**Sidewalk delivery robot: product brief**

**Who needs it, and why**
- Shops in a hilly old town lose customers who can't carry groceries home. The robot follows a walking customer, or takes an order to the door by itself.

**Use**
- Payload 30 kg in at least 60 litres, under a lid that locks itself. The locked lid holds against a 200 N pull at its front edge.
- At least 1.3 m/s on the level; slopes to 20%, parked there safely without power.
- Turns round in a lane 1.3 m wide.
- With a 40 mm stone under any one wheel, all wheels still bear.
- Survives a loaded run into a kerb at full speed, and a person leaning on the roof's edge with 300 N.
- Six hours on a charge at an average of 100 W. The battery can be changed in the street without a jack.

**Limits**
- At most 1000 mm long, 700 wide and 900 high.
- 60 kg empty, for two people on a ramp.
- Outdoors all year: IP54.
- Emergency stop to ISO 13850.

**Must fit**
- The town's charging docks: for a 25.6 V battery, 15 A. Two sprung pins on the centre line, 143 and 168 mm above the ground, reach up to 150 mm in from the robot's tail. Parking error is 25 mm to either side.

**Volume, cost and maker**
- 20 a year.
- Parts and labour at most €14,000 each.
- The maker is a small robot workshop that buys in its machined and formed parts. No single mould may cost over €3,000, and two fitters do all the assembly.

## Design

**What the hills and kerbs ask**

My pieces add up to about 68.5 kg, so I size for about 98 kg loaded, not 90. On a 20% slope that pulls with 98 × 9.81 × 0.196 = 188 N, or 4.7 N m at each of four 200 mm wheels. A run into a kerb at 1.47 m/s is ½ × 98 × 1.47² = 106 J. If the tyre gives 25 mm, that is 4.2 kN on average at one wheel. This case sizes the frame.

**Turning in a 1.3 m lane**

Steered front wheels lose. With a wheelbase of 460 mm and 35° of lock, the rear axle's middle runs on a 660 mm radius, and a U-turn needs over 2 m. Two driven wheels with castors turn well, but carry about half the weight. On wet stone at a friction of 0.4 they push 0.2 of the robot's weight, which is the slope and nothing more.

So all four wheels are driven, and the two sides run at different speeds. The price is scrub. Each tyre carries 240 N on average; at a friction of 0.8 it resists with 192 N, of which 192 × 230/318 = 139 N must come from the drive: 13.9 N m.

**A drive inside each wheel**

There are 348 mm between the tyres' inner faces. Two ordinary gearmotors with brakes, some 200 mm each, don't fit in line, and staggered they take the battery's room. I put the drive inside the wheel.

A frameless motor, 85 mm across, gives 2.4 N m rated and 6.7 peak. One planetary stage with fixed planet pins and a turning ring gives 108/18 = 6 to 1. At 96% efficiency the wheel gets 13.8 N m rated and 38.6 peak. A turn on the spot sits near the rating, for a few seconds. At peak each pin carries 46.9/(3 × 0.0315) = 496 N, shared by two small ball bearings.

Two thin-section bearings, 95 × 120, carry the rim. The tyre's middle lies nearly over the outboard one. A spring-applied 2 N m brake on the rotor shaft holds 12 N m at the wheel against the 4.7 needed. A latching lever on its back frees the wheel without power.

Housing, rim and end cap are turned from 6061 aluminium, because 80 a year don't repay casting patterns. Sun and planets are hobbed and case hardened; the ring gear's teeth are shaped. A greased labyrinth stands ahead of a lip seal, which runs on a hardened stainless sleeve.

**Four wheels on uneven stone**

On a 40 mm stone a rigid frame lifts a wheel off the ground, and four sprung arms need four sets of pivots and dampers. A rear axle that rocks about one fore-and-aft pin does the job with one joint. It swings 6° each way, the last part against rubber buffers: 440 × sin 6° = 46 mm between its wheels.

A kerb against one rear wheel acts 220 mm to the side of the pin and 74 below it, which makes about 970 N m. The bushes' centres are 40 mm apart, so each takes about 24 kN on 20 × 20 mm, or 61 MPa. Steel-backed composite bushes bear some 140.

**Steel rails, light decks**

The kerb's 4.2 kN acts 130 mm below the rails' middle: 546 N m. In a 40 × 25 × 2 tube (2.4 cm³) that is 230 MPa. S355 steel bears that average. The same tube in welded aluminium, at roughly 115 MPa beside the weld, doesn't. The rails are therefore sawn steel tube with laser-cut gussets, welded and powder coated. Decks and battery box are 5052 aluminium sheet, and the axle beams are milled 6061, to save mass.

Bars and outriggers reach out from the rails under all six body mounts. A person's weight then goes into the frame and doesn't bend the deck.

**A battery that slides out under the hem**

A 25.6 V, 30 Ah lithium iron phosphate battery holds 768 Wh. It lies crosswise between the axles. Its box is 108 mm high, 111 with its screw heads. Let down to the ground, it slides out to the right under a hem 120 mm up.

**Covers for twenty a year**

The €3,000 limit rules out injection moulds, and laid-up glass fibre costs hours on every cover. I vacuum form ABS sheet and rout it. The body splits at the waist, about 380 mm up: the shell narrows upward and the skirt downward, so both leave their moulds. Brackets that hold hinges, cameras and mounts are printed in PA12 and need no tools.

**Lid, seals and latch**

The lid is tinted acrylic, so the front camera sees through it. It hangs on two hidden swan-neck arms. When it is shut, two 100 N gas springs, squeezed to about 120 N each, act on a lever of 16 mm. That is about 4 N m against the lid's 7.6, so it stays down. Open, the lever is 37 mm, and they hold it up with about 7.5 N m.

Called by the lid's switch, a servo turns an eccentric claw over a roller and draws the lid down 4.5 mm onto sponge seals. I estimate 0.3 N m for this; the servo is rated at 0.7. The claw stops past dead centre, so a pull on the lid can't drive it open.

**Power, stop circuit and cables**

Computer, motor drives, fuses and relays sit on one deck above the frame. A two-channel relay cuts torque at all four drives and drops the brakes. Each flank's stop button, the one in the tail opening and the blue call button all open it. Charging joins on the battery's side of the isolator, so a parked robot charges with its key out.

Motor leads end in plugs under the deck. At the rocking axle a bow in each lead takes up 157 × sin 6° = 16 mm. The shell's wiring passes through one plug, after a folded loop that lets the shell rise clear.

**Building and mending it**

Weld and coat the frame; build the four drives; bolt them to the beams; hang the axles. Then come the wired deck, skirt, tub, and the shell complete with its lid. The battery goes in last. The shell comes off by six screws and one plug, a drive by four screws and two plugs, and a tyre behind its hub cover.

**Check against the brief**

The model that follows doesn't yet have the lower mass, the stronger rails and rocker pin, the guards or smaller edges at the wheels and the handle in the tub that are asked for below, and it can't be released without them.

- Size: met. About 896 × 612 × 781 mm, of 1000 × 700 × 900.
- Mass: missed. About 68.5 kg against 60; the four drives alone are about 28.5. At least 8.5 kg must come off, more with stronger rails; what the drives can lose has to be worked out.
- Payload and volume: met. 30 kg put 49 N on each of six spacers over the rails; about 68 litres, of 60.
- Speed: met at nominal voltage. 140 rpm is 1.47 m/s, and 1.3 takes 22.3 V; to be tested on a nearly empty battery.
- Slope and parking: met. To stand takes 4.7 N m of the 12 that each brake holds; to climb takes about 5.4, with rolling resistance, of 13.8 rated.
- Turning: met. The corners sweep about 1.11 m, of 1.3.
- 40 mm stone: met, but only just. The buffers begin to touch at about 41 mm and give way up to 46.
- Kerb: missed on paper, and still to be tested. Rails and bushes bear the average force, but a springy tyre's peak is twice that, and a front wheel, 110 mm outside its rail, loads it up to 1.5 times: 2 × 1.5 × 230 = 690 MPa, of 355. The rails need at least 2.4 × 690/355 = 4.7 cm³, with stronger gussets and front axle screws to match. A 40 × 40 × 4 tube has about 5.5, but it adds some 3 kg, and its gussets run into the feet's screws. Rails, gussets and feet have to be worked out together. So has the rocker pin: twice the force on a rear wheel bends it at about 530 MPa.
- 300 N on the roof, 200 N on the lid: to be tested, since printed parts and glued joints carry both.
- Six hours: 768 Wh gives 7.7 h at 100 W; the average draw is to be tested. Whether the battery gives the needed 600 Wh in frost, and how it charges below 0 °C, is still to be worked out.
- Battery change: met on flat paving, with 9 mm under the hem.
- Dock: met. The contacts are at the given heights, 126 mm in from the tail, of 150. They are 84 mm wide, for an error of 25 to either side, and 12 high, so the tyres' sag and wear may take 6 at most.
- IP54: to be tested. The bay is open below, so protection rests on each drive's and unit's own seals.
- ISO 13850: met by the buttons; that the stop circuit reaches performance level c, the least the standard asks, must still be calculated. The button in the tail opening, 287 mm up, is out of a standing person's sight, and the call button, 515 mm up, stops the robot but isn't a proper emergency stop. So each flank carries a red mushroom button on a yellow plate, about 620 mm up and tilted toward the eye, which opens the same two channels. It sticks out where the flank leans in: 264 + 41 = 305 mm from the middle, of the robot's 306.
- Cost: not costed. Parts, each mould and the two fitters' hours need prices, to set against €14,000 and €3,000. Formed covers, printed brackets, sawn tube and one drive design used four times serve it.

Two more weak spots: beside the tyres the uprights hang 37 mm above the ground and the rims' edges 25, where a 40 mm stone beside a tyre strikes them, so they need guards or smaller edges; and with a flat battery the lid stays locked until the robot is charged. A child could be shut in the tub, so a handle inside it must free the latch without power; how it gets past the claw's dead centre has to be worked out.

design.py (build123d, millimetres) builds the pieces and their assembly, and ends with product, the parts list, where each made piece names the folder of its shop programs. Its other words: bodies: what moves as one, the first standing still; joins: how the copies of a body hold; joints: a tree, each at 0 in the pose drawn; stops: copies that meet at the end of a range; loops: pins that close a linkage; couples: gears, screws, belts and cables; rolls: how it runs on the floor; cables: drawn only; order: each copy with the way it comes from, and how far; show: about six seconds of the product at work; along: threaded on before the wire is fixed; carries: the load of its use; yearly: how many are made in a year; spec: the ratings, loads, sizes and flows of such a product; drives: what moves each axis; tools: tool points with their payload; tolerances: datums, sizes and fits that matter, by piece. Part 1 of 5:

FILE: design.py
"""MoBot, a sidewalk delivery robot: four in-wheel drives on a welded frame with a rocking rear axle, a formed skirt and shell, and a locking lid over a cargo tub. The nose points to -y."""

import math
from functools import cache
from typing import NamedTuple

from build123d import *


class Panel(NamedTuple):
    """A doubly curved face of the body: its outermost point, the way it looks, and its two radii."""

    crest: tuple
    out: tuple
    along: float  # upright; on a roof, fore and aft
    across: float


# ---- Running gear
HALF_TRACK, FRONT_AXLE, REAR_AXLE = 220, -200, 260
TYRE_D, TYRE_W, BEAD_D = 200, 92, 136
TYRE_GRIP = 2  # the tyre is stretched onto its seat, and clamped sideways, by this much
LUGS, LUG_H, LUG_W, LUG_SLANT = 14, 8, 11, 28
AXLE_Z = TYRE_D / 2
HUB_COVER_D, COVER_SCREW_CIRCLES, HUB_SCREWS = 150, (114, 80), 6

# ---- Shell, skirt and lid
WALL, BOND, PANEL_GAP = 3, 0.12, 1
FLANK = Panel((307, -250, 320), (1, 0, 0), 1000, 9600)
NOSE = Panel((0, -465, 300), (0, -1, 0), 1900, 2600)
TAIL = Panel((0, 433, 280), (0, 1, 0), 1200, 3000)
ROOF = Panel((0, 290, 704), (0, 0, 1), 6000, 4500)
NOSE_R, TAIL_R, SHOULDER_R = 85, 205, 35
SPLIT = ((-420, 379), (-50, 381), (390, 367))  # the waist line: level round the nose, then an arc to the tail
SPLIT_DIP, SPLIT_DIP_R, ROUTER_R = 338, 26, 8
SKIRT_FLANK = Panel((306, -250, 430), (1, 0, 0), 2200, 9600)
SKIRT_NOSE = Panel((0, -464, 400), (0, -1, 0), 380, 2600)
SKIRT_TAIL = Panel((0, 433, 410), (0, 1, 0), 1700, 3000)
HEM_NOSE, HEM_WAIST, HEM_TAIL, ARCH_R = 212, 120, 152, 112
TAIL_OPENING_W, TAIL_OPENING_TOP, TAIL_OPENING_FLARE, TAIL_OPENING_R = 330, 305, 12, 25
TAIL_RETURN_Y, TAIL_RETURN_T, TAIL_RETURN_FLANGE = 396, 3.5, 12  # the opening's edge turns inward as far as this
LID_NOSE = Panel((0, -488, 330), (0, -1, 0), 1050, 2200)
LID_TOP = Panel((0, -225, 781), (0, 0, 1), 1620, 3000)
LID_HALF, LID_LEAN, LID_LOW, LID_END, LID_NOSE_R, LID_EDGE_R = 193, 4, 554, 260, 70, 10
SEAL_T, SEAL_FREE, SEAL_W = 3.5, 5, 10  # the shut lid squeezes the hollow sponge by 30%
BULKHEAD_Y, BULKHEAD_T, BULKHEAD_FLANGE = -285, 2.5, 12
ARCH_T, ARCH_EDGE, ARCH_W, ARCH_X = 2, 2.5, 31, 221
ARCH_LINE = (275, 215, 250)  # half width of the arch's upper edge at nose, roof and tail
ARCH_SCREW_X, ARCH_SCREW_Z = 277, (392, 407)
LED_INSET, LED_SLOT_W, LED_W, LED_T, LED_LOW = 16, 6, 14, 3, 415
LED_SLOTS, LED_SLOT_L, LED_BRIDGE = 22, 34, 20  # short windows, so that the roof stays tied to the flanks
SLOT_W, SLOT_Y, SLOT_R = 182, (312, 359), 22
PANE_SUNK, PANE_GAP, PANE_FRAME, PANE_LEDGE, BEZEL_FLANGE, BEZEL_T = 0.5, 0.4, 5, 7.5, 7, 4  # the pane and its ledge begin so far inside the slot
HATCH_W, HATCH_Y, HATCH_R = 320, (-270, 152), 15
HINGE_PEGS, SHELF_PEG, PEG_D, PEG_HOLE, PEG_SUNK = ((116, 252), (153, 252)), (84, -326), 9.7, 10, 0.5  # in the roof, under the lid
ROOF_HOLE = (110, -374)
BUTTON_X, BUTTON_Z, BUTTON_HOLE = 115, 515, 22.5
STOP_AT, STOP_CLIP_AT, STOP_PLATE = (-150, 610), (-270, 600), (60, 1)  # on both flanks, which lean in here: the heads stay within the robot's width
SONAR_Y, SONAR_Z, SONAR_D, SONAR_HOLE = (-260, 332), 258, 32, 22.5
SKIRT_SCREW = (27, 158)  # on the right flank

# ---- Wheel drive, along its axle from the middle of the tyre outward. Steps are (diameter, from, to)
MODULE, SUN_TEETH, PLANET_TEETH, RING_TEETH, BACKLASH = 1, 18, 45, 108, 0.06
GEAR_Z, GEAR_W = 19, 10
PLANET_R, PLANETS = MODULE * (SUN_TEETH + PLANET_TEETH) / 2, 3
RATIO = RING_TEETH / SUN_TEETH
WHEEL_BEARING, WHEEL_BEARING_Z = (95, 120, 13), (-34, -5)  # 61819 C3
ROTOR_BEARING, ROTOR_BEARING_Z = (12, 28, 8), (-66.7, 7)  # 6001
PLANET_BEARING, PLANET_BEARING_Z = (8, 16, 5), (18.5, 24.5)  # two 688, 3 each side of the middle of the teeth: 250 N each at peak torque, of 590 static
LIP_SEAL, LIP_SEAL_Z = (105, 125, 12), -49  # DIN 3760 AS
SLEEVE_BORE, SLEEVE_Z, SEAL_LEAD_IN = 100, (-50, -34.5), (101.5, 5)  # the cone's small end and its length, 19 degrees
SLEEVE_OUTSIDE, SLEEVE_INSIDE = [(LIP_SEAL[0], *SLEEVE_Z, SEAL_LEAD_IN)], [(SLEEVE_BORE, *SLEEVE_Z)]
ROTOR_SEAT, ROTOR_SEAT_FLOOR = 28.02, -67  # the outer rings slide in, on retaining compound, with 0.3 to spare
UPRIGHT_Z, UPRIGHT_D, UPRIGHT_SPIGOT, UPRIGHT_LEDGE = (-70, -58), 126, 3, 2
HOUSING_OUTSIDE = [(UPRIGHT_D, -58, -50), (SLEEVE_BORE + 0.08, -50, -34), (94.98, -34, 17)]  # s6: the sleeve stays tight to -20 C; g6: the standing inner rings slide on
HOUSING_INSIDE = [(85.05, -58, 0), (83, 0, 7), (ROTOR_SEAT, 7, 15), (24, 15, 17)]
HOUSING_GROOVE, CIRCLIP_T = (91.5, 8, 11.15), 3  # DIN 471 95 x 3
HOUSING_SCREW_PITCH = (72, 88)
SHROUD_D, SHROUD_GAP, SHROUD_Z = 133, 0.5, (-57, LIP_SEAL_Z)  # the rim reaches over the housing's flange: a greased labyrinth ahead of the seal
RIM_OUTSIDE = [(SHROUD_D, *SHROUD_Z), (HUB_COVER_D, LIP_SEAL_Z, TYRE_GRIP - TYRE_W / 2), (BEAD_D, TYRE_GRIP - TYRE_W / 2, 18)]
RIM_INSIDE = [(UPRIGHT_D + 2 * SHROUD_GAP, *SHROUD_Z), (LIP_SEAL[1], LIP_SEAL_Z, -37), (114, -37, -34), (119.94, -34, 18)]  # R7: the turning outer rings stay tight to 60 C
RIM_SCREW_CIRCLE, RIM_SCREW_POCKET = 128, (10, 2.6)
WHEEL_SPACER, INNER_SPACER, SPACER_RING_Z = (119.85, 114), (101, 95.2), (-21, -5)  # faced to one length, so that the bearings keep their play
RING_OUTSIDE = [(119.85, 8.2, 18), (BEAD_D, 18, 30.5)]  # it seats on the rim, 0.2 clear of the bearing
RING_INSIDE = [(114, 8.2, GEAR_Z), (MODULE * (RING_TEETH - 2), GEAR_Z, GEAR_Z + GEAR_W), (121, GEAR_Z + GEAR_W, 30.5)]
CAP_OUTSIDE = [(120.9, 29.2, 30.5), (BEAD_D, 30.5, TYRE_W / 2)]
CAP_INSIDE = [(114, 29.2, 33), (70, 33, 43.5)]  # 2 clear of the planets, and 13 thick under the cover's blind threads
CAP_POCKET_CIRCLE, CAP_POCKET_D = 72, 28  # lightening pockets between the threads, open to the gears
SHAFT_OUTSIDE = [(9.98, -91, -69), (12.01, -69, -58.7), (14.97, -58.7, -47), (18, -47, -27), (55, -27, -25), (50.97, -25, 2), (15, 2, 7), (12.01, 7, GEAR_Z), (8.03, GEAR_Z, GEAR_Z + GEAR_W)]  # s6: the sun's press fit carries the drive and the brake
SHAFT_HOLE_CIRCLE, SHAFT_HOLE_D = 34, 12  # lightening holes through the rotor's seat
PIN_OUTSIDE = [(8.04, 8, 17), (10.5, 17, PLANET_BEARING_Z[0]), (7.99, PLANET_BEARING_Z[0], 31.8)]  # x7: it stays tight in the hot housing; g6: the standing inner rings slide on
PIN_GROOVE = (6, 29.55, 30.3)  # DIN 6799 6
PLANET_INSIDE = [(15.99, PLANET_BEARING_Z[0], PLANET_BEARING_Z[1] + PLANET_BEARING[2])]
PLANET_RING, PLANET_RING_Z, PLANET_RING_PLAY = (16.6, 13.1, 1), PLANET_BEARING_Z[0] + PLANET_BEARING[2], 0.05  # SB 16: between the outer rings it holds the gear both ways
PLANET_GROOVE = (PLANET_RING[0], PLANET_RING_Z - PLANET_RING_PLAY, PLANET_BEARING_Z[1] + PLANET_RING_PLAY)
SUN_BORE, CENTRE_DEPTH = 8, 2
SUN_SEAT_BAND, PIN_SEAT_BAND, RIM_BORE_BAND = (-0.007, 0.002), (-0.006, 0.009), (-0.016, 0.019)  # ISO 286: 8 s6, 8 x7 and 120 R7, about the sizes as drawn
KEY, KEY_Z, KEYWAY_W, KEYWAY_FLOOR = (3, 3, 10), -82, 2.98, 3.2  # DIN 6885 A, keyway P9
STATOR_Z, STATOR_D, STATOR_BORE, STATOR_RIM, STACK, END_WINDING, ROTOR_BORE, AIR_GAP = -23, 85, 63, 2.2, 23, 5.5, 51, 0.6
STATOR_SLOTS, ROTOR_POLES = 18, 20
MOTOR_RATED, MOTOR_PEAK, GEAR_EFFICIENCY, WHEEL_RPM = 2.4, 6.7, 0.96, 140
WIREWAY_Y, WIREWAY_W, WIREWAY_FLOOR, WIREWAY_SEAL = 34, 7, -66.5, (36, 46)
POWER_LEAD, SIGNAL_LEAD, BRAKE_LEAD, BRAKE_LEAD_Z = 6, 4, 3, 22
BRAKE_D, BRAKE_L, BRAKE_CIRCLE = 76, 37, 66
LEVER, LEVER_Z, LEVER_PIVOT, LEVER_SWING = (70, 12, 3), 42, 12, 30  # the lever ends within the tyre's outline
ENCODER_Z, ENCODER_Y, ENCODER_PITCH = -53, -22, 18

# ---- Frame and axles
# A loaded run into a kerb at full speed is 105 J in 25 of tyre: 4.2 kN at a wheel. That is 545 N m and 230 MPa in a rail, and 140 MPa at the root of its posts, of 355. These are averages: the peak is up to three times as high, and neither rails nor posts bear it yet.
TUBE, TUBE_WALL, TUBE_R, PLATE, SHEET = 25, 1.5, 2, 6, 3
RAIL_H, RAIL_WALL, RAIL_R = 40, 2, 4  # rails and cross tubes, on edge
RAIL_X, RAIL_Z = 110, 230
RAIL_LOW, RAIL_TOP = RAIL_Z - RAIL_H / 2, RAIL_Z + RAIL_H / 2
OUTRIGGER_END, OUTRIGGER_HOLES = 22, (7.5, 12)  # beyond a body mount; for its screw's shank and head
BEAM, BEAM_Z, BEAM_FLANGE, BEAM_ROOT_R, BEAM_SCREW_PITCH = 40, 174, (80, 10), 4, (62, 24)
BEAM_HALF = HALF_TRACK + UPRIGHT_Z[0] + UPRIGHT_LEDGE
BEAM_TOP = BEAM_Z + BEAM / 2
TRUNNION_W, TRUNNION_L, TRUNNION_CHAMFER, BUFFER_SEAT = 44, 60, 1, (36, 10)  # the trunnion reaches forward from the rear face; the seats are notches under the rails
BEAM_HOLE_D, BEAM_HOLE_X = 20, 52  # lightening holes
FOOT, FOOT_T, FOOT_PITCH, FOOT_WINDOW = (74, 66), 8, (54, 24), (16, 40)
POST_ROOT, POST_TOP, POST_H = 56, 84, RAIL_Z + 5 - BEAM_TOP - FOOT_T  # a gusset plate on each side of a rail
ROCK, BUSH, BUSH_FLANGE = 6, (20, 23, 21.5), (30, 1.5)
ROCKER_PLAY = 0.5  # at each end
CHEEK_GAP = TRUNNION_L + 2 * (BUSH_FLANGE[1] + ROCKER_PLAY)
REAR_CHEEK_FACE = REAR_AXLE + BEAM / 2 + BUSH_FLANGE[1] + ROCKER_PLAY
FRONT_CHEEK_FACE = REAR_CHEEK_FACE - CHEEK_GAP
CHEEK_W, CHEEK_LOW = 150, 130
CROSS_Y = [FRONT_CHEEK_FACE - PLATE - TUBE / 2, REAR_CHEEK_FACE + PLATE + TUBE / 2]
FRONT_CHEEK_BORE = 15  # H7
ROCKER_PIN_OUTSIDE = [(12, -27, 0.3 - PLATE), (FRONT_CHEEK_BORE - 0.03, 0.3 - PLATE, 0), (19.96, 0, CHEEK_GAP + PLATE + 0.3), (28, CHEEK_GAP + PLATE + 0.3, CHEEK_GAP + PLATE + 5.3)]
ROCKER_PIN_RELIEF, ROCKER_PIN_FLATS = (9.4, -3.7 - PLATE, 0.3 - PLATE), 24  # a journal fills each cheek; the thread's relief lies under the washer
BUFFER_D, BUFFER_H = 25, 15
RIVET_NUT_HOLE, RIVET_NUT_HEAD, RIVET_NUT_THREAD = 9, 1.5, (-4.7, -11.2)
CONTACT, CONTACT_Z, CONTACT_PITCH, CONTACT_SINK = (84, 12, SHEET), (143, 168), 64, 6.2
CONTACT_BLOCK, CONTACT_BLOCK_PITCH = (116, 52, 15), 100
CONTACT_BLOCK_Y = REAR_CHEEK_FACE + PLATE

# ---- Battery box, decks and tub
BOX_L, BOX_W, BOX_H, BOX_LOW, BOX_SHEET, BOX_FLANGE, BOX_Y = 450, 154, 108, 76, 2, 24, 7  # on the ground it passes 9 under the skirt's hem and 6 behind the front tyre
BOX_BEND_R, DECK_BEND_R = 2, 4
BOX_TOP = BOX_LOW + BOX_H
HANGER_D, HANGER_L, HANGER_THREAD = 12, RAIL_LOW - BOX_TOP, 16
BOX_SCREW_Y, BOX_FLANGE_HALF = BOX_W / 2 + 14, 140
BATTERY, BATTERY_PLUG, BATTERY_SOCKET = (370, 145, 100), (50, 26, 22), (40, 18, 10)  # the socket is in the right end
BATTERY_WAYS = ((-55, 20), (25, 20))
STRAP_W, STRAP_Y, STRAP_FOOT, STRAP_PAD = 30, 50, 30, 3
STRAP_SPAN, STRAP_H = BATTERY[0] + 2, BATTERY[2] + STRAP_PAD - 1
STRAP_SCREW_X = BATTERY[0] / 2 + 20
DECK_Z = RAIL_TOP + RIVET_NUT_HEAD
DECK_TOP = DECK_Z + SHEET
DECK_EDGE = [(264, -362), (264, 130), (246, 300), (238, 394), (195, 394), (180, 358), (128, 358), (128, 318)]
PANEL_HALF, PANEL_Y, PANEL_TOP, PANEL_HOLE_Z, M20_HOLE = 122, 330, 316, 287, 20.2
PANEL_HOLES = {"isolator": (-45, 22.3), "stop": (25, 22.3), "socket": (85, M20_HOLE)}
SPACER_H, SPACER_THREAD, SPACER_Y, DECK_SCREW_Y = 60, 14, (-300, -80, 118), 275
UPPER_DECK_Z, UPPER_DECK_W, UPPER_DECK_L = DECK_TOP + SPACER_H, 370, 480
TUB_W, TUB_Y, TUB_TOP, TUB_DRAFT, TUB_CORNER_R, TUB_FLOOR_R = 416, (-350, 170), 693, 3, 45, 20
TUB_SEAL_W, TUB_SEAL_T, TUB_SEAL_FREE = 15, 7, 10  # the tub's rim follows the roof, and squeezes the sponge under it by 30%
TUB_Z = UPPER_DECK_Z + SHEET
TUB_DRAIN, TUB_DRAIN_D, DRAIN_L, DRAIN_FLANGE = (-60, -298), 10.1, 85, 24
SIDE_MOUNT_Y, TAIL_MOUNT_X, SIDE_MOUNT_REACH, TAIL_MOUNT_REACH = (-340, 110), 218, 55, 45
MOUNT_JOINT_Z, MOUNT_PAD_Z, MOUNT_PAD_W, MOUNT_BOSS_D = 300, (388, 438), 44, 20
MOUNT_INSERT, LID_INSERT = (8, 12.7), (6.4, 9.5)  # hole and length of the M6 and M5 heat-set inserts
GROMMET_HOLE, MOTOR_WAY_X, MOTOR_WAY_Y, DRIVE_PLUG = 20, 157, 78, (34, 8)  # the plug's height under and over the deck's lower face
SCANNER_Y, SCANNER_Z, SCANNER_CIRCLE = -285, 208, 48
BOARD, BOARD_AT, BOARD_HOLES, BOARD_LIFT = (120, 80, 1.6), (0, -60), (110, 70), 9
BOARD_PLUGS = {"supply": (48, 18), "can": (48, -2), "computer": (48, -20), "shell": (0, -31), "latch": (32, -31), "watchdog": (-48, 18), "sonar": (0, 32)}  # on the board
SONAR_PLUGS = [15 * k - 22.5 for k in range(4)]
BOARD_ROOM, BOARD_WALL, GASKET_W, GASKET_FREE, GASKET_T = (130, 90), 3, 10, 8, 5.8
LEAD_Z = UPPER_DECK_Z - GASKET_T + 2  # the board's leads lie on its wall, under the gasket
UPPER_DECK_WINDOWS = ((-195, 140), (65, 100))  # middle and length
SERVO_DRIVE_X = 165
# Units on the deck: length, width, height, and the pitch of their M4 screws each way
SERVO_DRIVE = (70, 106, 35, 50, 90)
COMPUTER, COMPUTER_AT = (150, 110, 48, 120, 80), (0, -172)
COMPUTER_PLUGS, COMPUTER_PLUG_PITCH, COMPUTER_PLUG_Z, M12_PLUG = ("router", "low camera", "can", "scanner", "supply", "front camera", "rear camera", "inertial unit"), 18, (13, 31), (15, 40, 8.5)
ROUTER, ROUTER_AT = (74, 83, 25, 56, 64), (-185, -45)
SAFETY_RELAY, SAFETY_RELAY_AT = (70, 90, 30, 54, 72), (-185, 52)
CONVERTER, CONVERTER_AT = (74, 74, 32, 58, 58), (185, -35)
IMU, IMU_AT = (40, 40, 18, 28, 28), (185, 70)
FUSE_HOLDER, FUSE_HOLDER_AT = (26, 70, 30, 0, 50), (-55, 85)
CONTACTOR, CONTACTOR_AT = (50, 44, 48, 36, 0), (-20, 183)
BUS_BLOCK, BUS_BLOCK_AT = (110, 30, 32, 90, 0), (25, 115)
SHELL_PLUG, SHELL_PLUG_AT = (70, 40, 36, 54, 0), (175, -318)
FUSE_BOX, FUSE_BOX_AT = (50, 40, 46, 36, 0), (222, 145)
LOGIC_FUSES, LOGIC_FUSES_AT = (26, 50, 30, 0, 36), (33, 200)
PRECHARGER, PRECHARGER_AT = (32, 60, 28, 0, 46), (46, 58)
CHARGE_DIODE, DOCK_DIODE_AT, SOCKET_DIODE_AT = (50, 22, 24, 36, 0), (160, 133), (160, 157)
CHOPPER, CHOPPER_AT = (110, 44, 36, 94, 0), (-195, 146)
UNIT_FOOT, CLINCH_HOLE = 4, 5.4
CLIP, HARNESS_CLIP = (20, 5, 7), (30, 18, 13.5)  # base, bore, and the height of its middle
CLIP_Y, CLIP_Z, NOSE_CLIPS, HARNESS_CLIP_AT = (-260, -30, 200), 470, ((200, 470), (200, 445), (-40, 445), (-200, 445)), (70, 412)
TRAY_X, TRAY_BACK, TRAY_Z, TRAY_WALL, TRAY_FLANGE, TRAY_DRAIN_D = (-125, 215), -357, (264, 320), 2, 15, 5
LOOP_END, LOOP_Y, LOOP_H, LOOP_LEADS, LOOP_PITCH, BUNDLE_R = -100, -366, 35, 11, 4.4, 6.5

# ---- Lid hinges and latch, as (y, z) in side view
HINGE, HINGE_X, LID_OPEN = (283, 662), 130, 80
ARM_T, ARM_W, ARM_R, ARM_FROM, ARM_TO, ARM_SLOT_W, ARM_SLOT_Y = 6, 18, 73, -80, 30, 14, (180, 236)
ARM_SCREWS, ARM_KNEE, LID_BLOCK_Y = ((112, 722), (158, 714)), (184, 711.5), (45, 170)
ARM_SEAL_T, ARM_SEAL_LAP = 2, 5
PIN_SHOULDER, PIN_HOLE, CRANK_SHOULDER, FORK_PLAY, BLOCK_T = 30, 6.2, 12, 0.5, 10
CRANK_R, STRUT_FOOT, STRUT_L, STRUT_STROKE, STRUT_SPACER, STRUT_EYE = 40, (308, 494), 185, 60, 5, 6
LATCH, LATCH_OPEN, CLAW_R, CLAW_T, CLAW_PIN = (-322, 702), 60, 34, 3, 4
RAMP_OFFSET, RAMP_PAST, RAMP_REACH = 60, 3, 26  # the ramp is an arc about a point this far under the pivot; it ends 3 degrees past dead centre
STRIKER_ROLLER, STRIKER_GAP, STRIKER_LOW = (6, 13, 5), 9, 9  # the roller is a 686 bearing
STRIKER_W, STRIKER_REACH, STRIKER_SCREW_X, STRIKER_BEND_R = 20, 31, 22, 3  # its two steel angles
STRIKER_PAD_Z, SHIM, SHIMS = 761, (10, 5, 0.5), 2  # none to four shims under each angle set the squeeze of the lid's seals
CLAW_POST_X, CLAW_POST_TOP = (4, 15), 714
LID_SWITCH, LID_SWITCH_AT, SWITCH_RIM = (14, 23, 6), (-70, -315), 1.5
MAGNET, MAGNET_OFFSET, MAGNET_GAP, MAGNET_LEDGE = (8, 4), 8, 3, (14, 8)  # the magnet stands over one end of the reed, where its field runs along it
SERVO_X, SERVO_EAR, SERVO_HORN, SERVO_HORN_PITCH = -19, 2.5, 17.5, 14
SERVO_HOLES = [(x, y) for x in (-34.85, 14.65) for y in (-5, 5)]
SHELF_HALF, SHELF_Y, SHELF_TOP = 90, (-356, -297), 684
CAMERA, CAMERA_PITCH, TONGUE = (90, 25, 25), 45, 5
FRONT_CAMERA, REAR_CAMERA = (-385, SHELF_TOP), (295, 633)  # middle of the camera's underside
ANTENNA_AT = (58, -326)

# ---- The camera in the tail opening
LOW_CAMERA, LOW_CAMERA_AT, LOW_CAMERA_TILT, LOW_CAMERA_PITCH = (44, 44, 20), (398, 225), 20, 28  # it stands on the middle of its back
LOW_CAMERA_SCREW_DROP, BRACKET_T, BRACKET_PITCH = 12, 4, 68

CORE = {3: 2.5, 4: 3.3, 5: 4.2, 6: 5}
CLEAR = {3: 3.4, 4: 4.5, 5: 5.5, 6: 6.6}
LOW = (Align.CENTER, Align.CENTER, Align.MIN)
HIGH = (Align.CENTER, Align.CENTER, Align.MAX)
SIDES = (1, -1)
FLIP, REARWARD, FORWARD = Rot(X=180), Location(Plane((0, 0, 0), x_dir=(-1, 0, 0), z_dir=(0, 1, 0))), Rot(X=90)


# ======== Shared features


def polar(r, degrees):
    return r * math.cos(math.radians(degrees)), r * math.sin(math.radians(degrees))


def ring_of(diameter, count, start=0):
    return [polar(diameter / 2, start + 360 * k / count) for k in range(count)]


def corners(a, b):
    """The corners of a rectangle a by b about the origin; two points if one side is 0."""
    return list(dict.fromkeys((x * a / 2, y * b / 2) for x in SIDES for y in SIDES))


def side_view(x):
    return Location(Plane.YZ.offset(x))


def stepped(steps, edge=0.5, bore=False):
    """The (radius, z) outline of turned steps, with every outside corner chamfered. A step may end in a cone of (small diameter, length)."""
    way, points = -1 if bore else 1, []
    for k, (d, start, end, *cone) in enumerate(steps):
        for z, inward, other in ((start, 1, k - 1), (end, -1, k + 1)):
            rise = way * (d - steps[other][0]) / 2 if 0 <= other < len(steps) else 2 * edge
            c = min(edge, rise / 2)
            points += [(d / 2 - way * c, z), (d / 2, z + inward * c)][::inward] if c > 0.1 else [(d / 2, z)]
        for small, length in cone:
            points[-2:] = [(d / 2, end - length), (small / 2, end)]
    return points


def section(outside, inside=None, edge=0.5, groove=None):
    """Half section of a turned piece. A bore that stops short of the end is a flat-bottomed recess."""
    end = outside[-1][2]
    if not inside:
        hollow = [(0, outside[0][1]), (0, end)]
    elif inside[-1][2] < end:
        hollow = [*stepped(inside, edge, True)[:-2], (inside[-1][0] / 2, inside[-1][2]), (0, inside[-1][2]), (0, end)]
    else:
        hollow = stepped(inside, edge, True)
    with BuildSketch(Plane.XZ) as half:
        Polygon(*hollow[::-1], *stepped(outside, edge), align=None)
        if groove:
            with Locations((groove[0] / 2, groove[1])):
                Rectangle(5, groove[2] - groove[1], align=Align.MIN, mode=Mode.SUBTRACT)
    return half.sketch


def tapped_hole(d, depth):
    """A blind thread from z = 0 down, with three pitches of core hole under it."""
    with BuildPart() as hole:
        Cylinder(d / 2, depth, align=HIGH)
        Cylinder(CORE[d] / 2, depth + 3 * (d - CORE[d]), align=HIGH)
    return hole.part


def gear_flanks(teeth, root, tip, thickness):
    """Root, middle and tip point of each involute flank, counter-clockwise; the first tooth lies on +x."""
    pitch_r, pressure = MODULE * teeth / 2, math.radians(20)
    base = pitch_r * math.cos(pressure)

    def half_angle(r):
        roll = math.acos(min(base / r, 1))
        return math.degrees(thickness / (2 * pitch_r) + math.tan(pressure) - pressure - math.tan(roll) + roll)

    radii = (max(root, base), pitch_r, tip)
    return [[polar(r, 360 * k / teeth + side * half_angle(r)) for r in radii][::-side] for k in range(teeth) for side in (-1, 1)]


def gear_sketch(teeth, internal=False):
    """A spur gear, or the room inside an internal one."""
    pitch_r = MODULE * teeth / 2
    root, tip = (pitch_r - MODULE, pitch_r + 1.25 * MODULE) if internal else (pitch_r - 1.25 * MODULE, pitch_r + MODULE)
    flanks = gear_flanks(teeth, root, tip, math.pi * MODULE / 2 + (BACKLASH if internal else -BACKLASH))
    edges = []
    for k, (flank, following) in enumerate(zip(flanks, flanks[1:] + flanks[:1])):
        between = [Vector(flank[2]), Vector(following[0])]
        if k % 2 and between[0].length > root + 0.01:
            between[1:1] = [p.normalized() * root for p in between]
        edges += [Edge.make_three_point_arc(*flank), *(Edge.make_line(a, b) for a, b in zip(between, between[1:]))]
    return Face(Wire(edges))


# ======== The body's faces


def other_side(panel):
    x, y, z = panel.crest
    return panel._replace(crest=(-x, y, z), out=(-1, 0, 0))


@cache
def behind(panel, inset):
    """All that lies behind a panel's face, moved in by inset."""
    crest, out = Vector(panel.crest), Vector(panel.out)
    along = Vector(0, 1, 0) if out.Z else Vector(0, 0, 1)
    r, depth = panel.along - inset, 950
    half = min(860 if out.Z else 560, 0.9 * panel.along)
    drop = panel.along - math.sqrt(r * r - half * half)
    axis, sweep_angle = Axis(crest - out * panel.across, along), 2 * math.degrees(math.asin(800 / panel.across))
    with BuildPart() as barrel:
        with BuildSketch(Plane(crest, x_dir=along, z_dir=along.cross(out))):
            with BuildLine():
                ThreePointArc((-half, -drop), (0, -inset), (half, -drop))
                Polyline((half, -drop), (half, -depth), (-half, -depth), (-half, -drop))
            make_face()
        revolve(axis=axis, revolution_arc=sweep_angle)
    return barrel.part.rotate(axis, -sweep_angle / 2)


def station(panel, offset):
    """A place on the floor under a wall's crest line, offset along the wall; its x looks out."""
    centre = Vector(*panel.crest[:2]) - Vector(panel.out) * panel.across
    return Location(Plane(centre, x_dir=panel.out)) * Rot(Z=math.degrees(math.asin(offset / panel.across))) * Pos(panel.across, 0, 0)


def seat(panel, offset, z):
    """A place on a wall's outer face; its z looks out."""
    lean = math.degrees(math.asin((z - panel.crest[2]) / panel.along))
    return station(panel, offset) * Pos(-panel.along, 0, panel.crest[2]) * Rot(Y=-lean) * Pos(panel.along, 0, 0) * Rot(Y=90)


def flank_seats(y, z):
    """The same place on the shell's left and right flank."""
    return [seat(panel, s * (y - panel.crest[1]), z) for s, panel in zip(SIDES, (FLANK, other_side(FLANK)))]


@cache
def shell_form(inset):
    with BuildPart() as form:
        with Locations((0, 0, FLANK.crest[2] + 8 - inset)):
            Box(700, 1000, 450, align=LOW)
        for panel in (NOSE, TAIL, ROOF):
            add(behind(panel, inset), mode=Mode.INTERSECT)
        for end, r in ((-1, NOSE_R), (1, TAIL_R)):
            fillet(form.edges().filter_by(lambda e: abs(e.center().X) < 1 and e.center().Z > 600 and e.center().Y * end > 0), r - inset)
        for panel in (FLANK, other_side(FLANK)):
            add(behind(panel, inset), mode=Mode.INTERSECT)
        fillet(form.edges().filter_by(lambda e: abs(e.center().X) > 150 and e.center().Z > 400), SHOULDER_R - inset)
    return form.part


@cache
def skirt_form(inset):
    with BuildPart() as form:
        with Locations((0, 0, HEM_WAIST - 25 + inset)):
            Box(700, 1000, 295, align=LOW)
        for panel in (SKIRT_NOSE, SKIRT_TAIL, SKIRT_FLANK, other_side(SKIRT_FLANK)):
            add(behind(panel, inset), mode=Mode.INTERSECT)
        fillet(form.edges().filter_by(lambda e: 150 < e.center().Z < 350), SHOULDER_R - inset)
    return form.part


@cache
def lid_sides(inset):
    """The wedge between the lid's two leaning sides."""
    half = [LID_HALF - inset - (z - LID_LOW) * math.tan(math.radians(LID_LEAN)) for z in (LID_LOW - 15 - inset, 800)]
    with BuildPart() as wedge:
        with BuildSketch(Plane.XZ.offset(-LID_END - 40 - inset)):
            Polygon((-half[0], LID_LOW - 15 - inset), (half[0], LID_LOW - 15 - inset), (half[1], 800), (-half[1], 800), align=None)
        extrude(amount=820)
    return wedge.part


@cache
def lid_form(inset):
    with BuildPart() as form:
        add(lid_sides(inset))
        for panel in (LID_NOSE, LID_TOP):
            add(behind(panel, inset), mode=Mode.INTERSECT)
        fillet(form.edges().filter_by(lambda e: abs(e.center().X) < 1 and e.center().Z > 700 and e.center().Y < 0), LID_NOSE_R - inset)
        fillet(form.edges().filter_by(lambda e: abs(e.center().X) > 150 and e.center().Z > 600 and e.center().Y < LID_END), LID_EDGE_R - inset)
    return form.part


def side_outline(half_widths, inset):
    """The shell in side view, where nose, roof and tail are so wide, moved in by inset."""
    with BuildSketch() as outline:
        with Locations((0, FLANK.crest[2] - 10 - inset)):
            Rectangle(1000, 500, align=(Align.CENTER, Align.MIN))
        for panel, x in zip((NOSE, ROOF, TAIL), half_widths):
            centre = Vector(panel.crest) - Vector(panel.out) * (panel.along + x * x / (2 * panel.across))
            with Locations((centre.Y, centre.Z)):
                add(Face(Wire.make_circle(panel.along - inset)).rotate(Axis.Z, -90), mode=Mode.INTERSECT)
        for end, r in ((0, NOSE_R), (-1, TAIL_R)):
            fillet(outline.vertices().filter_by(lambda v: v.Y > 600).sort_by(Axis.X)[end], r - inset)
    return outline.sketch


def arch_line(inset):
    """The line of a light arch in side view, from nose to tail."""
    line = Wire(side_outline(ARCH_LINE, inset).edges().sort_by(Axis.Y)[1:])
    return line if (line @ 0).X < 0 else Wire([edge.reversed() for edge in line.order_edges()[::-1]])


def below_split(gap=0):
    """In side view, all that lies under the waist line, and a gap away from it."""
    (_, level), _, (dip, top) = SPLIT
    with BuildSketch() as low:
        with BuildLine():
            ThreePointArc(*SPLIT)
            Polyline((dip, top), (dip + 6, SPLIT_DIP), (480, SPLIT_DIP), (480, 0), (-480, 0), (-480, level), SPLIT[0])
        make_face()
        for y, r in ((dip + 6, SPLIT_DIP_R), (dip, ROUTER_R)):
            fillet(low.vertices().filter_by(lambda v: abs(v.X - y) < 0.1), r)
        if gap:
            offset(amount=-gap, kind=Kind.INTERSECTION)
    return low.sketch


def below_hem():
    """In side view, all that lies under the skirt's lower edge."""
    with BuildSketch() as low:
        Polygon((-480, 0), (480, 0), (480, HEM_TAIL), (REAR_AXLE, HEM_TAIL), (REAR_AXLE, HEM_WAIST), (FRONT_AXLE + ARCH_R + 25, HEM_WAIST), (FRONT_AXLE + ARCH_R, HEM_NOSE), (-480, HEM_NOSE), align=None)
        fillet(low.vertices().filter_by(lambda v: v.X > FRONT_AXLE and v.Y == HEM_NOSE), 80)
        with Locations((REAR_AXLE - 8, AXLE_Z - 10)):
            RectangleRounded(2 * ARCH_R + 16, 2 * (HEM_NOSE - AXLE_Z + 10), 100)
    return low.sketch


def tail_opening():
    """The opening in the skirt's tail, down to just under its hem, seen from behind."""
    top, low = TAIL_OPENING_W / 2, TAIL_OPENING_W / 2 + TAIL_OPENING_FLARE
    with BuildSketch() as opening:
        Polygon((-low, HEM_TAIL - 1), (low, HEM_TAIL - 1), (top, TAIL_OPENING_TOP), (-top, TAIL_OPENING_TOP), align=None)
        fillet(opening.vertices().group_by(Axis.Y)[-1], TAIL_OPENING_R)
    return opening.sketch


def hatch():
    """The roof's opening, and behind it a slot for each hinge arm."""
    with BuildSketch() as opening:
        with Locations((0, sum(HATCH_Y) / 2)):
            RectangleRounded(HATCH_W, HATCH_Y[1] - HATCH_Y[0], HATCH_R)
        with Locations(*[(s * HINGE_X, sum(ARM_SLOT_Y) / 2) for s in SIDES]):
            SlotOverall(ARM_SLOT_Y[1] - ARM_SLOT_Y[0], ARM_SLOT_W, rotation=90)
    return opening.sketch


def tail_slot(grow=0):
    with BuildSketch() as slot:
        with Locations((0, sum(SLOT_Y) / 2)):
            RectangleRounded(SLOT_W + 2 * grow, SLOT_Y[1] - SLOT_Y[0] + 2 * grow, SLOT_R + grow)
    return slot.sketch


@cache
def roof_seat():
    """The place on the roof, under the lid, where the cables come up."""
    point, out = shell_form(0).find_intersection_points(Axis((*ROOF_HOLE, 900), (0, 0, -1)))[0]
    return Location(Plane(point - out * 0.2, z_dir=out))


def led_slots():
    """Centre lines of the windows that the light shines through, evenly spaced about the middle of the arch."""
    line, run = arch_line(LED_INSET), LED_SLOT_L - LED_SLOT_W
    middles = [line.length / 2 + (k - (LED_SLOTS - 1) / 2) * (LED_SLOT_L + LED_BRIDGE) for k in range(LED_SLOTS)]
    return [Wire([Edge.make_line(*(line @ ((middle + s * run / 2) / line.length) for s in (-1, 1)))]) for middle in middles]


@cache
def arch_screw_seats(side):
    """The places on the shell's rear corner where a light arch is screwed on; their z looks out."""
    hits = [shell_form(0).find_intersection_points(Axis((side * ARCH_SCREW_X, 500, z), (0, -1, 0)))[0] for z in ARCH_SCREW_Z]
    return [Location(Plane(point, z_dir=out)) for point, out in hits]


def roof_skin(plan, outer, inner):
    """What lies under a plan between two depths below the roof's face."""
    with BuildPart() as skin:
        with BuildSketch(Plane.XY.offset(600)):
            add(plan)
        extrude(amount=120)
        add(shell_form(outer), mode=Mode.INTERSECT)
        add(shell_form(inner), mode=Mode.SUBTRACT)
    return skin.part


def peg_plan(places):
    """The pegs that place a bracket in the roof's holes while its glue sets, seen from above."""
    with BuildSketch() as plan:
        with Locations(*places):
            Circle(PEG_D / 2)
    return plan.sketch


def across(sketch, start=-400, end=400):
    """A side view drawn across the body."""
    with BuildPart() as prism:
        with BuildSketch(Plane.YZ.offset(start)):
            add(sketch)
        extrude(amount=end - start)
    return prism.part


BUTTON_SEATS = [seat(NOSE, s * BUTTON_X, BUTTON_Z) for s in SIDES]
STOP_SEATS = flank_seats(*STOP_AT)
SONAR_SEATS = [seat(panel, s * (y - panel.crest[1]), SONAR_Z) for s, panel in zip(SIDES, (SKIRT_FLANK, other_side(SKIRT_FLANK))) for y in SONAR_Y]
SKIRT_SCREW_SEAT = seat(other_side(SKIRT_FLANK), SKIRT_FLANK.crest[1] - SKIRT_SCREW[0], SKIRT_SCREW[1])
SIDE_STATIONS = [station(panel, s * (y - panel.crest[1])) for s, panel in zip(SIDES, (FLANK, other_side(FLANK))) for y in SIDE_MOUNT_Y]
TAIL_STATIONS = [station(TAIL, -s * TAIL_MOUNT_X) for s in SIDES]
MOUNT_BOSSES = [at * Pos(-SIDE_MOUNT_REACH, 0, 0) for at in SIDE_STATIONS] + [at * Pos(-TAIL_MOUNT_REACH, 0, 0) for at in TAIL_STATIONS]
FRONT_BOSS, SIDE_BOSS, TAIL_BOSS = (MOUNT_BOSSES[k].position for k in (0, 1, 4))
ROOF_PEGS = [(s * x, y) for s in SIDES for x, y in (*HINGE_PEGS, SHELF_PEG)]


# ======== Covers


def make_shell():
    with BuildPart() as shell:
        add(shell_form(0))
        add(shell_form(WALL), mode=Mode.SUBTRACT)
        add(across(below_split()), mode=Mode.SUBTRACT)
        with BuildSketch(Plane.XY.offset(600)):
            add(hatch())
            add(tail_slot())
            with Locations(*ROOF_PEGS):
                Circle(PEG_HOLE / 2)
        extrude(amount=120, mode=Mode.SUBTRACT)
        with BuildSketch(Plane.YZ.offset(LID_HALF), Plane.YZ.offset(-LID_HALF - 130)):
            for line in led_slots():
                SlotCenterPoint(line @ 0.5, line @ 1, LED_SLOT_W)
        extrude(amount=130, mode=Mode.SUBTRACT)
        with Locations(*BUTTON_SEATS, *STOP_SEATS):
            Cylinder(BUTTON_HOLE / 2, 4 * WALL, mode=Mode.SUBTRACT)
        with Locations(roof_seat()):
            Cylinder(GROMMET_HOLE / 2, 4 * WALL, mode=Mode.SUBTRACT)
        with Locations(*[at for s in SIDES for at in arch_screw_seats(s)]):
            Cylinder(CLEAR[3] / 2, 4 * WALL, mode=Mode.SUBTRACT)
    return shell.part


def make_skirt():
    with BuildPart() as skirt:
        add(skirt_form(0))
        add(skirt_form(WALL), mode=Mode.SUBTRACT)
        add(across(below_split(PANEL_GAP)), mode=Mode.INTERSECT)
        add(across(below_hem()), mode=Mode.SUBTRACT)
        with BuildSketch(Plane.XZ.offset(-REAR_AXLE)):
            add(tail_opening())
        extrude(amount=-200, mode=Mode.SUBTRACT)
        with Locations(*SONAR_SEATS):
            Cylinder(SONAR_HOLE / 2, 4 * WALL, mode=Mode.SUBTRACT)
        with Locations(SKIRT_SCREW_SEAT):
            Cylinder(CLEAR[5] / 2, 4 * WALL, mode=Mode.SUBTRACT)
    return skirt.part


def make_tail_surround():
    """The returned edge of the skirt's opening, which a formed sheet can't have"""
    with BuildPart() as surround:
        with BuildSketch(Plane.XZ.offset(-TAIL_RETURN_Y)):
            offset(tail_opening(), TAIL_RETURN_FLANGE)
        extrude(amount=-50)
        add(behind(SKIRT_TAIL, WALL + TAIL_RETURN_T), mode=Mode.SUBTRACT)
        with BuildSketch(Plane.XZ.offset(-TAIL_RETURN_Y)):
            offset(tail_opening(), TAIL_RETURN_T)
        extrude(amount=-50)
        with BuildSketch(Plane.XZ.offset(-TAIL_RETURN_Y)):
            add(tail_opening())
        extrude(amount=-50, mode=Mode.SUBTRACT)
        add(behind(SKIRT_TAIL, WALL + BOND), mode=Mode.INTERSECT)
        split(bisect_by=Plane.XY.offset(HEM_TAIL))
    return surround.part


def make_slot_pane():
    return roof_skin(tail_slot(-PANE_FRAME), PANE_SUNK, WALL)


def lid_seat(lift):
    """The roof in side view under the lid's sides, raised by lift."""
    return side_outline([LID_HALF - SEAL_W / 2] * 3, -lift)


def make_lid():
    with BuildPart() as lid:
        add(lid_form(0))
        add(lid_form(WALL), mode=Mode.SUBTRACT)
        add(across(lid_seat(SEAL_T)), mode=Mode.SUBTRACT)
        split(bisect_by=Plane.XY.offset(LID_LOW))
        split(bisect_by=Plane.XZ.offset(-LID_END))
    return lid.part


def arch_band(outer, inner):
    """The strip of the side view between two insets, above the waist line."""
    with BuildSketch() as band:
        add(side_outline(ARCH_LINE, outer))
        add(side_outline(ARCH_LINE, inner), mode=Mode.SUBTRACT)
        add(below_split(), mode=Mode.SUBTRACT)
    return band.sketch


def mirrored(part):
    with BuildPart() as other:
        mirror(part, Plane.YZ)
    return other.part


@cache
def make_left_light_arch():
    with BuildPart() as arch:
        add(across(arch_band(ARCH_EDGE, ARCH_EDGE + ARCH_W), ARCH_X))
        add(shell_form(-BOND - ARCH_T), mode=Mode.INTERSECT)
        add(shell_form(-BOND), mode=Mode.SUBTRACT)
        with Locations(*arch_screw_seats(1)):
            Cylinder(CLEAR[3] / 2, 4 * WALL, mode=Mode.SUBTRACT)
    return arch.part


def make_right_light_arch():
    return mirrored(make_left_light_arch())


@cache
def tub_form(inset):
    flare = math.tan(math.radians(TUB_DRAFT))
    with BuildPart() as form:
        for z in (TUB_Z + inset, TUB_TOP + 10 + inset):
            less = inset + (TUB_TOP - z) * flare
            with BuildSketch(Plane.XY.offset(z)):
                with Locations((0, sum(TUB_Y) / 2)):
                    RectangleRounded(TUB_W - 2 * less, TUB_Y[1] - TUB_Y[0] - 2 * less, TUB_CORNER_R - less)
        loft()
        fillet(form.edges().group_by(Axis.Z)[0], TUB_FLOOR_R - inset)
    return form.part


SPACERS = [(s * RAIL_X, y) for s in SIDES for y in SPACER_Y]
DECK_SCREWS = [(s * RAIL_X, DECK_SCREW_Y) for s in SIDES]
BOX_SCREWS = [(x, BOX_Y + y) for x, y in corners(2 * RAIL_X, 2 * BOX_SCREW_Y)]


def under_roof(inset):
    """All that lies so far under the roof, down to the deck."""
    with BuildPart() as room:
        add(shell_form(inset))
        with Locations((0, 0, DECK_TOP)):
            Box(2 * TUB_W, 3 * TUB_W, 100, align=LOW)
    return room.part


def make_cargo_tub():
    with BuildPart() as tub:
        add(tub_form(0))
        add(tub_form(WALL), mode=Mode.SUBTRACT)
        add(under_roof(WALL + TUB_SEAL_T), mode=Mode.INTERSECT)
        with Locations(*SPACERS):
            Hole(CLEAR[6] / 2)
        with Locations(TUB_DRAIN):
            Hole(TUB_DRAIN_D / 2)
    return tub.part


# ======== Printed brackets, bonded to the covers
# Pegs place the hinge blocks and the sensor shelf. The mounts are bonded on a fixture with the deck's six holes, and the lid's blocks while they sit on the arms and the shut claw.


def wall_at_station(wall, reference):
    """A wall as it lies from one of the stations of the reference wall."""
    proud = (Vector(wall.crest) - Vector(reference.crest)).dot(Vector(wall.out))
    return wall._replace(crest=(proud, 0, wall.crest[2]), out=(1, 0, 0))


def skirt_mount(wall, reach):
    height = MOUNT_JOINT_Z - DECK_TOP
    with BuildPart() as mount:
        with Locations((-15, 0, DECK_TOP)):
            Box(40, MOUNT_PAD_W, height, align=LOW)
        add(behind(wall, WALL + 4), mode=Mode.SUBTRACT)
        with BuildSketch(Plane.XY.offset(DECK_TOP)):
            with Locations((-reach, 0)):
                Circle(MOUNT_BOSS_D / 2)
                Rectangle(reach, 6, align=(Align.MIN, Align.CENTER))
        extrude(amount=height)
        add(behind(wall, WALL + BOND), mode=Mode.INTERSECT)
        with Locations((-reach, 0, MOUNT_JOINT_Z)):
            Cone(6.5, 5.5, 2, align=LOW)  # pilot for the shell
            Hole(CLEAR[6] / 2)
    return mount.part


def shell_mount(wall, reach):
    low, top = MOUNT_PAD_Z
    with BuildPart() as mount:
        with Locations((-15, 0, low)):
            Box(40, MOUNT_PAD_W, top - low, align=LOW)
        add(behind(wall, WALL + 4), mode=Mode.SUBTRACT)
        with BuildSketch(Plane.XZ):
            Polygon((-reach, MOUNT_JOINT_Z + 15), (-22, low - 10), (0, low + 8), (0, top - 2), (-22, top - 2), (-reach, low), align=None)
        extrude(amount=4, both=True)
        with Locations((-reach, 0, MOUNT_JOINT_Z)):
            Cylinder(MOUNT_BOSS_D / 2, low - MOUNT_JOINT_Z, align=LOW)
            Cone(6.9, 5.8, 2.2, align=LOW, mode=Mode.SUBTRACT)
            Cylinder(MOUNT_INSERT[0] / 2, MOUNT_INSERT[1] + 5, align=LOW, mode=Mode.SUBTRACT)
        add(behind(wall, WALL + BOND), mode=Mode.INTERSECT)
    return mount.part


def make_skirt_side_mount():
    return skirt_mount(wall_at_station(SKIRT_FLANK, FLANK), SIDE_MOUNT_REACH)


def make_skirt_tail_mount():
    return skirt_mount(wall_at_station(SKIRT_TAIL, TAIL), TAIL_MOUNT_REACH)


def make_shell_side_mount():
    return shell_mount(wall_at_station(FLANK, FLANK), SIDE_MOUNT_REACH)


def make_shell_tail_mount():
    return shell_mount(wall_at_station(TAIL, TAIL), TAIL_MOUNT_REACH)


def camera_tongue(at, root, thickness):
    """The ledge that a camera stands on, from the camera's far side to y = root."""
    y, z = at
    tip = y + math.copysign(CAMERA[1] / 2, y - root)
    with BuildPart() as tongue:
        with Locations((0, (tip + root) / 2, z)):
            Box(CAMERA_PITCH + 20, abs(tip - root), thickness, align=HIGH)
        with Locations(*[(x, y, z) for x, _ in corners(CAMERA_PITCH, 0)]):
            Hole(CLEAR[3] / 2)
    return tongue.part


def make_slot_bezel():
    """A frame round the pane and a ledge under it, with two webs from which the rear camera's tongue hangs."""
    (y, z), half, web = REAR_CAMERA, CAMERA[0] / 2 + 3, 3
    with BuildPart() as bezel:
        add(roof_skin(tail_slot(BEZEL_FLANGE), WALL + BOND, WALL + BEZEL_T))
        with Locations(*[(s * (half + web / 2), y + 7, z - TONGUE) for s in SIDES]):
            Box(web, SLOT_Y[0] + PANE_LEDGE - y - 7, 60, align=(Align.CENTER, Align.MIN, Align.MIN))
        add(shell_form(WALL + BOND), mode=Mode.INTERSECT)
        add(roof_skin(tail_slot(-PANE_GAP) - tail_slot(PANE_GAP - PANE_FRAME), 0, WALL + BEZEL_T / 2))
        with BuildSketch(Plane.XY.offset(z - TONGUE)):
            add(tail_slot(-PANE_LEDGE))
        extrude(amount=60, mode=Mode.SUBTRACT)
        with Locations((0, y + 7, z)):
            Box(2 * half, SLOT_Y[0] + PANE_LEDGE - y - 7, TONGUE, align=(Align.CENTER, Align.MIN, Align.MAX))
        add(camera_tongue(REAR_CAMERA, y + 8, TONGUE))
    return bezel.part


LOW_CAMERA_PLACE = Pos(0, *LOW_CAMERA_AT) * Rot(X=-LOW_CAMERA_TILT) * REARWARD
LOW_CAMERA_SCREWS = [(x, -LOW_CAMERA_SCREW_DROP) for x, _ in corners(LOW_CAMERA_PITCH, 0)]
BRACKET_SCREWS = [(x, TAIL_BOSS.Y) for x, _ in corners(BRACKET_PITCH, 0)]
BRACKET_TOP = DECK_Z - TUBE - RIVET_NUT_HEAD

def make_camera_bracket():
    """A foot under the tail bar, and a leaning plate for the camera."""
    with BuildPart() as bracket:
        with BuildSketch(Plane.XY.offset(BRACKET_TOP)):
            with Locations((0, TAIL_BOSS.Y + 2)):
                RectangleRounded(BRACKET_PITCH + 18, TUBE + 4, 4)
            with Locations(*BRACKET_SCREWS):
                Circle(CLEAR[6] / 2, mode=Mode.SUBTRACT)
            with Locations((0, TAIL_BOSS.Y - 8)):  # for the driver
                RectangleRounded(LOW_CAMERA_PITCH + 10, 32, 4, mode=Mode.SUBTRACT)
        extrude(amount=-BRACKET_T)
        with BuildSketch(Plane(LOW_CAMERA_PLACE)):
            RectangleRounded(LOW_CAMERA[0] - 4, LOW_CAMERA[1] - 4, 4)
            with Locations(*LOW_CAMERA_SCREWS):
                Circle(CLEAR[3] / 2, mode=Mode.SUBTRACT)
            with Locations((0, -LOW_CAMERA_SCREW_DROP)):  # for the camera's lead
                Circle(5, mode=Mode.SUBTRACT)
        extrude(amount=-BRACKET_T)
    return bracket.part


SERVO_PLACE = Location(Plane((SERVO_X, *LATCH), x_dir=(0, 1, 0), z_dir=(1, 0, 0)))


def make_sensor_shelf():
    front, back = SHELF_Y
    with BuildPart() as shelf:
        with BuildSketch(Plane.XY.offset(SHELF_TOP)):
            with Locations((0, (front + back) / 2)):
                RectangleRounded(2 * SHELF_HALF, back - front, 8)
        extrude(amount=-25)
        with Locations(*[(x, (front + back) / 2, SHELF_TOP - 3) for x in (-57, 57)]):
            Box(49, back - front - 16, 25, align=HIGH, mode=Mode.SUBTRACT)
        add(behind(ROOF, -BOND), mode=Mode.SUBTRACT)
        add(roof_skin(peg_plan([(s * SHELF_PEG[0], SHELF_PEG[1]) for s in SIDES]), -SEAL_T, WALL))
        add(camera_tongue(FRONT_CAMERA, front + 1, TONGUE))
        with BuildSketch(Plane.XY.offset(SHELF_TOP)):  # a rim places the lid switch
            with Locations(LID_SWITCH_AT):
                RectangleRounded(LID_SWITCH[0] + 4, LID_SWITCH[1] + 4, 2)
                Rectangle(LID_SWITCH[0] + 0.6, LID_SWITCH[1] + 0.6, mode=Mode.SUBTRACT)
        extrude(amount=SWITCH_RIM)
        with BuildSketch(Plane(SERVO_PLACE).offset(SERVO_EAR)):
            with Locations((-10, SHELF_TOP - LATCH[1])):
                Rectangle(62, 34, align=(Align.CENTER, Align.MIN))
            with Locations((-10.1, 0)):
                Rectangle(41, 20.6, mode=Mode.SUBTRACT)
            with Locations(*SERVO_HOLES):
                Circle(1.4, mode=Mode.SUBTRACT)
        extrude(amount=8)
        with BuildSketch(Plane(SERVO_PLACE).offset(CLAW_POST_X[0] - SERVO_X)):  # its pin takes a pull on the lid off the servo's shaft
            Polygon((-20, SHELF_TOP - LATCH[1]), (20, SHELF_TOP - LATCH[1]), (14, CLAW_POST_TOP - LATCH[1]), (-14, CLAW_POST_TOP - LATCH[1]), align=None)
            Circle(CLAW_PIN / 2 + 0.05, mode=Mode.SUBTRACT)
            with Locations(*corners(SERVO_HORN_PITCH, 0)):
                Circle(3.1, mode=Mode.SUBTRACT)
        extrude(amount=CLAW_POST_X[1] - CLAW_POST_X[0])
    return shelf.part


STRIKER = (LATCH[0], LATCH[1] + CLAW_R)
STRIKER_TOP = STRIKER_PAD_Z - SHIMS * SHIM[2]
STRIKER_SCREWS = [(s * STRIKER_SCREW_X, STRIKER[0]) for s in SIDES]
MAGNET_AT = (LID_SWITCH_AT[0], LID_SWITCH_AT[1] + MAGNET_OFFSET, SHELF_TOP + LID_SWITCH[2] + MAGNET_GAP)


def make_striker_block():
    """A pad for the striker and a ledge for the magnet, on a bulkhead across the lid that lands on the front seal and shuts the hold."""
    y = STRIKER[0]
    with BuildPart() as block:
        with Locations((0, BULKHEAD_Y - BULKHEAD_T / 2, 650)):
            Box(2 * LID_HALF, BULKHEAD_FLANGE, 140, align=(Align.CENTER, Align.MIN, Align.MIN))
        add(lid_form(WALL + BULKHEAD_T), mode=Mode.SUBTRACT)
        with Locations((0, BULKHEAD_Y, 650)):
            Box(2 * LID_HALF, BULKHEAD_T, 140, align=LOW)
        add(behind(ROOF, -SEAL_T), mode=Mode.SUBTRACT)
        with Locations((0, y, STRIKER_PAD_Z)):
            Box(2 * STRIKER_REACH, STRIKER_W + 4, 20, align=LOW)
        with Locations((0, y, STRIKER_PAD_Z + 7)):
            Box(2 * STRIKER_REACH, BULKHEAD_Y - y, 15, align=(Align.CENTER, Align.MIN, Align.MIN))
        add(lid_form(WALL + BOND), mode=Mode.INTERSECT)
        with Locations(*[(*at, STRIKER_PAD_Z) for at in STRIKER_SCREWS]):
            Cylinder(LID_INSERT[0] / 2, LID_INSERT[1] + 1.5, align=LOW, mode=Mode.SUBTRACT)
        with BuildSketch(Plane(MAGNET_AT)):
            Circle(MAGNET_LEDGE[0] / 2)
            Rectangle(MAGNET_LEDGE[0], BULKHEAD_Y - MAGNET_AT[1], align=(Align.CENTER, Align.MIN))
        extrude(amount=MAGNET_LEDGE[1])
        with Locations(MAGNET_AT):
            Cylinder(MAGNET[0] / 2 + 0.1, MAGNET[1], align=LOW, mode=Mode.SUBTRACT)
    return block.part


def make_striker_angle():
    """Two of them carry the roller, so that its bolt clamps nothing but steel. Drawn about the roller."""
    leg, top = (STRIKER_GAP + SHEET) / 2, STRIKER_TOP - STRIKER[1] - SHEET / 2
    with BuildPart() as angle:
        with BuildSketch(Plane.XZ):
            add(bent_strip([(leg, -STRIKER_LOW), (leg, top), (STRIKER_REACH, top)], SHEET, STRIKER_BEND_R))
        extrude(amount=STRIKER_W / 2, both=True)
        with Locations(Rot(Y=90)):
            Hole(PIN_HOLE / 2)
        with Locations((STRIKER_SCREW_X, 0)):
            Hole(CLEAR[5] / 2)
    return angle.part


def from_hinge(r, degrees):
    """A point about the lid's hinge in side view; 0 degrees points to the nose, 90 up."""
    y, z = polar(r, 180 - degrees)
    return HINGE[0] + y, HINGE[1] + z


CRANK = from_hinge(CRANK_R, ARM_FROM)
ARM_FACE = HINGE_X - ARM_T / 2
FORK_OUTSIDE = ARM_FACE + ARM_T + FORK_PLAY + BLOCK_T
FOOT_OUTSIDE = FORK_OUTSIDE - 6
STRUT_X = ARM_FACE - STRUT_SPACER - STRUT_EYE / 2


@cache
def make_left_hinge_block():
    """Forks for the arm's pivot and the gas spring's foot, and the stop for the open lid."""
    face, (y, z) = FORK_OUTSIDE - BLOCK_T, HINGE
    with BuildPart() as block:
        with Locations((face + 1, ARM_SLOT_Y[1] + 8, 560)):
            Box(50, 170, 150, align=(Align.CENTER, Align.MIN, Align.MIN))
        add(shell_form(WALL + BOND + LED_T), mode=Mode.SUBTRACT)
        with BuildSketch(Plane.YZ.offset(face)):
            Polygon((ARM_SLOT_Y[1] + 6, 680), (HINGE[0] - 12, HINGE[1] - 15), (STRUT_FOOT[0] - 10, STRUT_FOOT[1]), (STRUT_FOOT[0] + 4, STRUT_FOOT[1] - 9), (410, 570), (410, 710), (ARM_SLOT_Y[1] + 6, 710), align=None)
            with Locations((332, 595)):
                SlotOverall(85, 50, rotation=95, mode=Mode.SUBTRACT)
        extrude(amount=BLOCK_T)
        with BuildSketch(Plane.YZ.offset(FORK_OUTSIDE - PIN_SHOULDER)):
            with Locations(HINGE):
                Circle(12)
            Polygon((y, z - 12), (y + 65, z - 12), (y + 65, 710), (y - 12, 710), (y - 12, z), align=None)
        extrude(amount=PIN_SHOULDER - BLOCK_T - ARM_T - 2 * FORK_PLAY)
        with Locations(Pos(FORK_OUTSIDE, *STRUT_FOOT) * Rot(Y=90)):
            Cylinder(14, FORK_OUTSIDE - FOOT_OUTSIDE + PIN_SHOULDER, align=HIGH)
            Cylinder(7, FORK_OUTSIDE - FOOT_OUTSIDE, align=HIGH, mode=Mode.SUBTRACT)
        with Locations((STRUT_X, STRUT_FOOT[0], STRUT_FOOT[1] - 7.5)):
            Box(STRUT_EYE + 2 * FORK_PLAY, 30, 30, align=LOW, mode=Mode.SUBTRACT)
        with BuildSketch(Plane.YZ.offset(ARM_FACE)):
            with Locations(Pos(*from_hinge(36, ARM_FROM + LID_OPEN)) * Rot(Z=-ARM_FROM - LID_OPEN) * Pos(0, ARM_W / 2)):
                Rectangle(14, 25, align=(Align.CENTER, Align.MIN))
        extrude(amount=FORK_OUTSIDE - ARM_FACE)
        add(shell_form(WALL + BOND), mode=Mode.INTERSECT)
        add(roof_skin(peg_plan(HINGE_PEGS), PEG_SUNK, WALL + LED_T))
        with Locations(*[Pos(face, *at) * Rot(Y=90) for at in (HINGE, STRUT_FOOT)]):
            Hole(PIN_HOLE / 2)
    return block.part


def make_right_hinge_block():
    return mirrored(make_left_hinge_block())


@cache
def make_left_lid_block():
    """A web for the arm on a bonded pad; two ribs lead its load into the lid's side."""
    face, (front, back), (start, end) = HINGE_X + ARM_T / 2, ARM_SCREWS, LID_BLOCK_Y
    with BuildPart() as block:
        with Locations((face - 24, start, 700)):
            Box(80, end - start, 70, align=Align.MIN)
        add(behind(LID_TOP, WALL + 3), mode=Mode.SUBTRACT)
        with Locations((face, start, 700), (face, end - BLOCK_T, 700)):
            Box(56, BLOCK_T, 70, align=Align.MIN)
        add(behind(LID_TOP, WALL + 15), mode=Mode.SUBTRACT)
        with BuildSketch(Plane.YZ.offset(face)):
            Polygon((start, 732), (front[0] - 11, front[1] - 8), (end, back[1] - 11), (end, 770), (start, 770), align=None)
        extrude(amount=BLOCK_T)
        add(lid_form(WALL + BOND), mode=Mode.INTERSECT)
        with Locations(*[Pos(face, *at) * Rot(Y=90) for at in ARM_SCREWS]):
            Hole(LID_INSERT[0] / 2)
    return block.part


def make_right_lid_block():
    return mirrored(make_left_lid_block())


SCANNER_SCREWS = ring_of(SCANNER_CIRCLE, 3, 90)
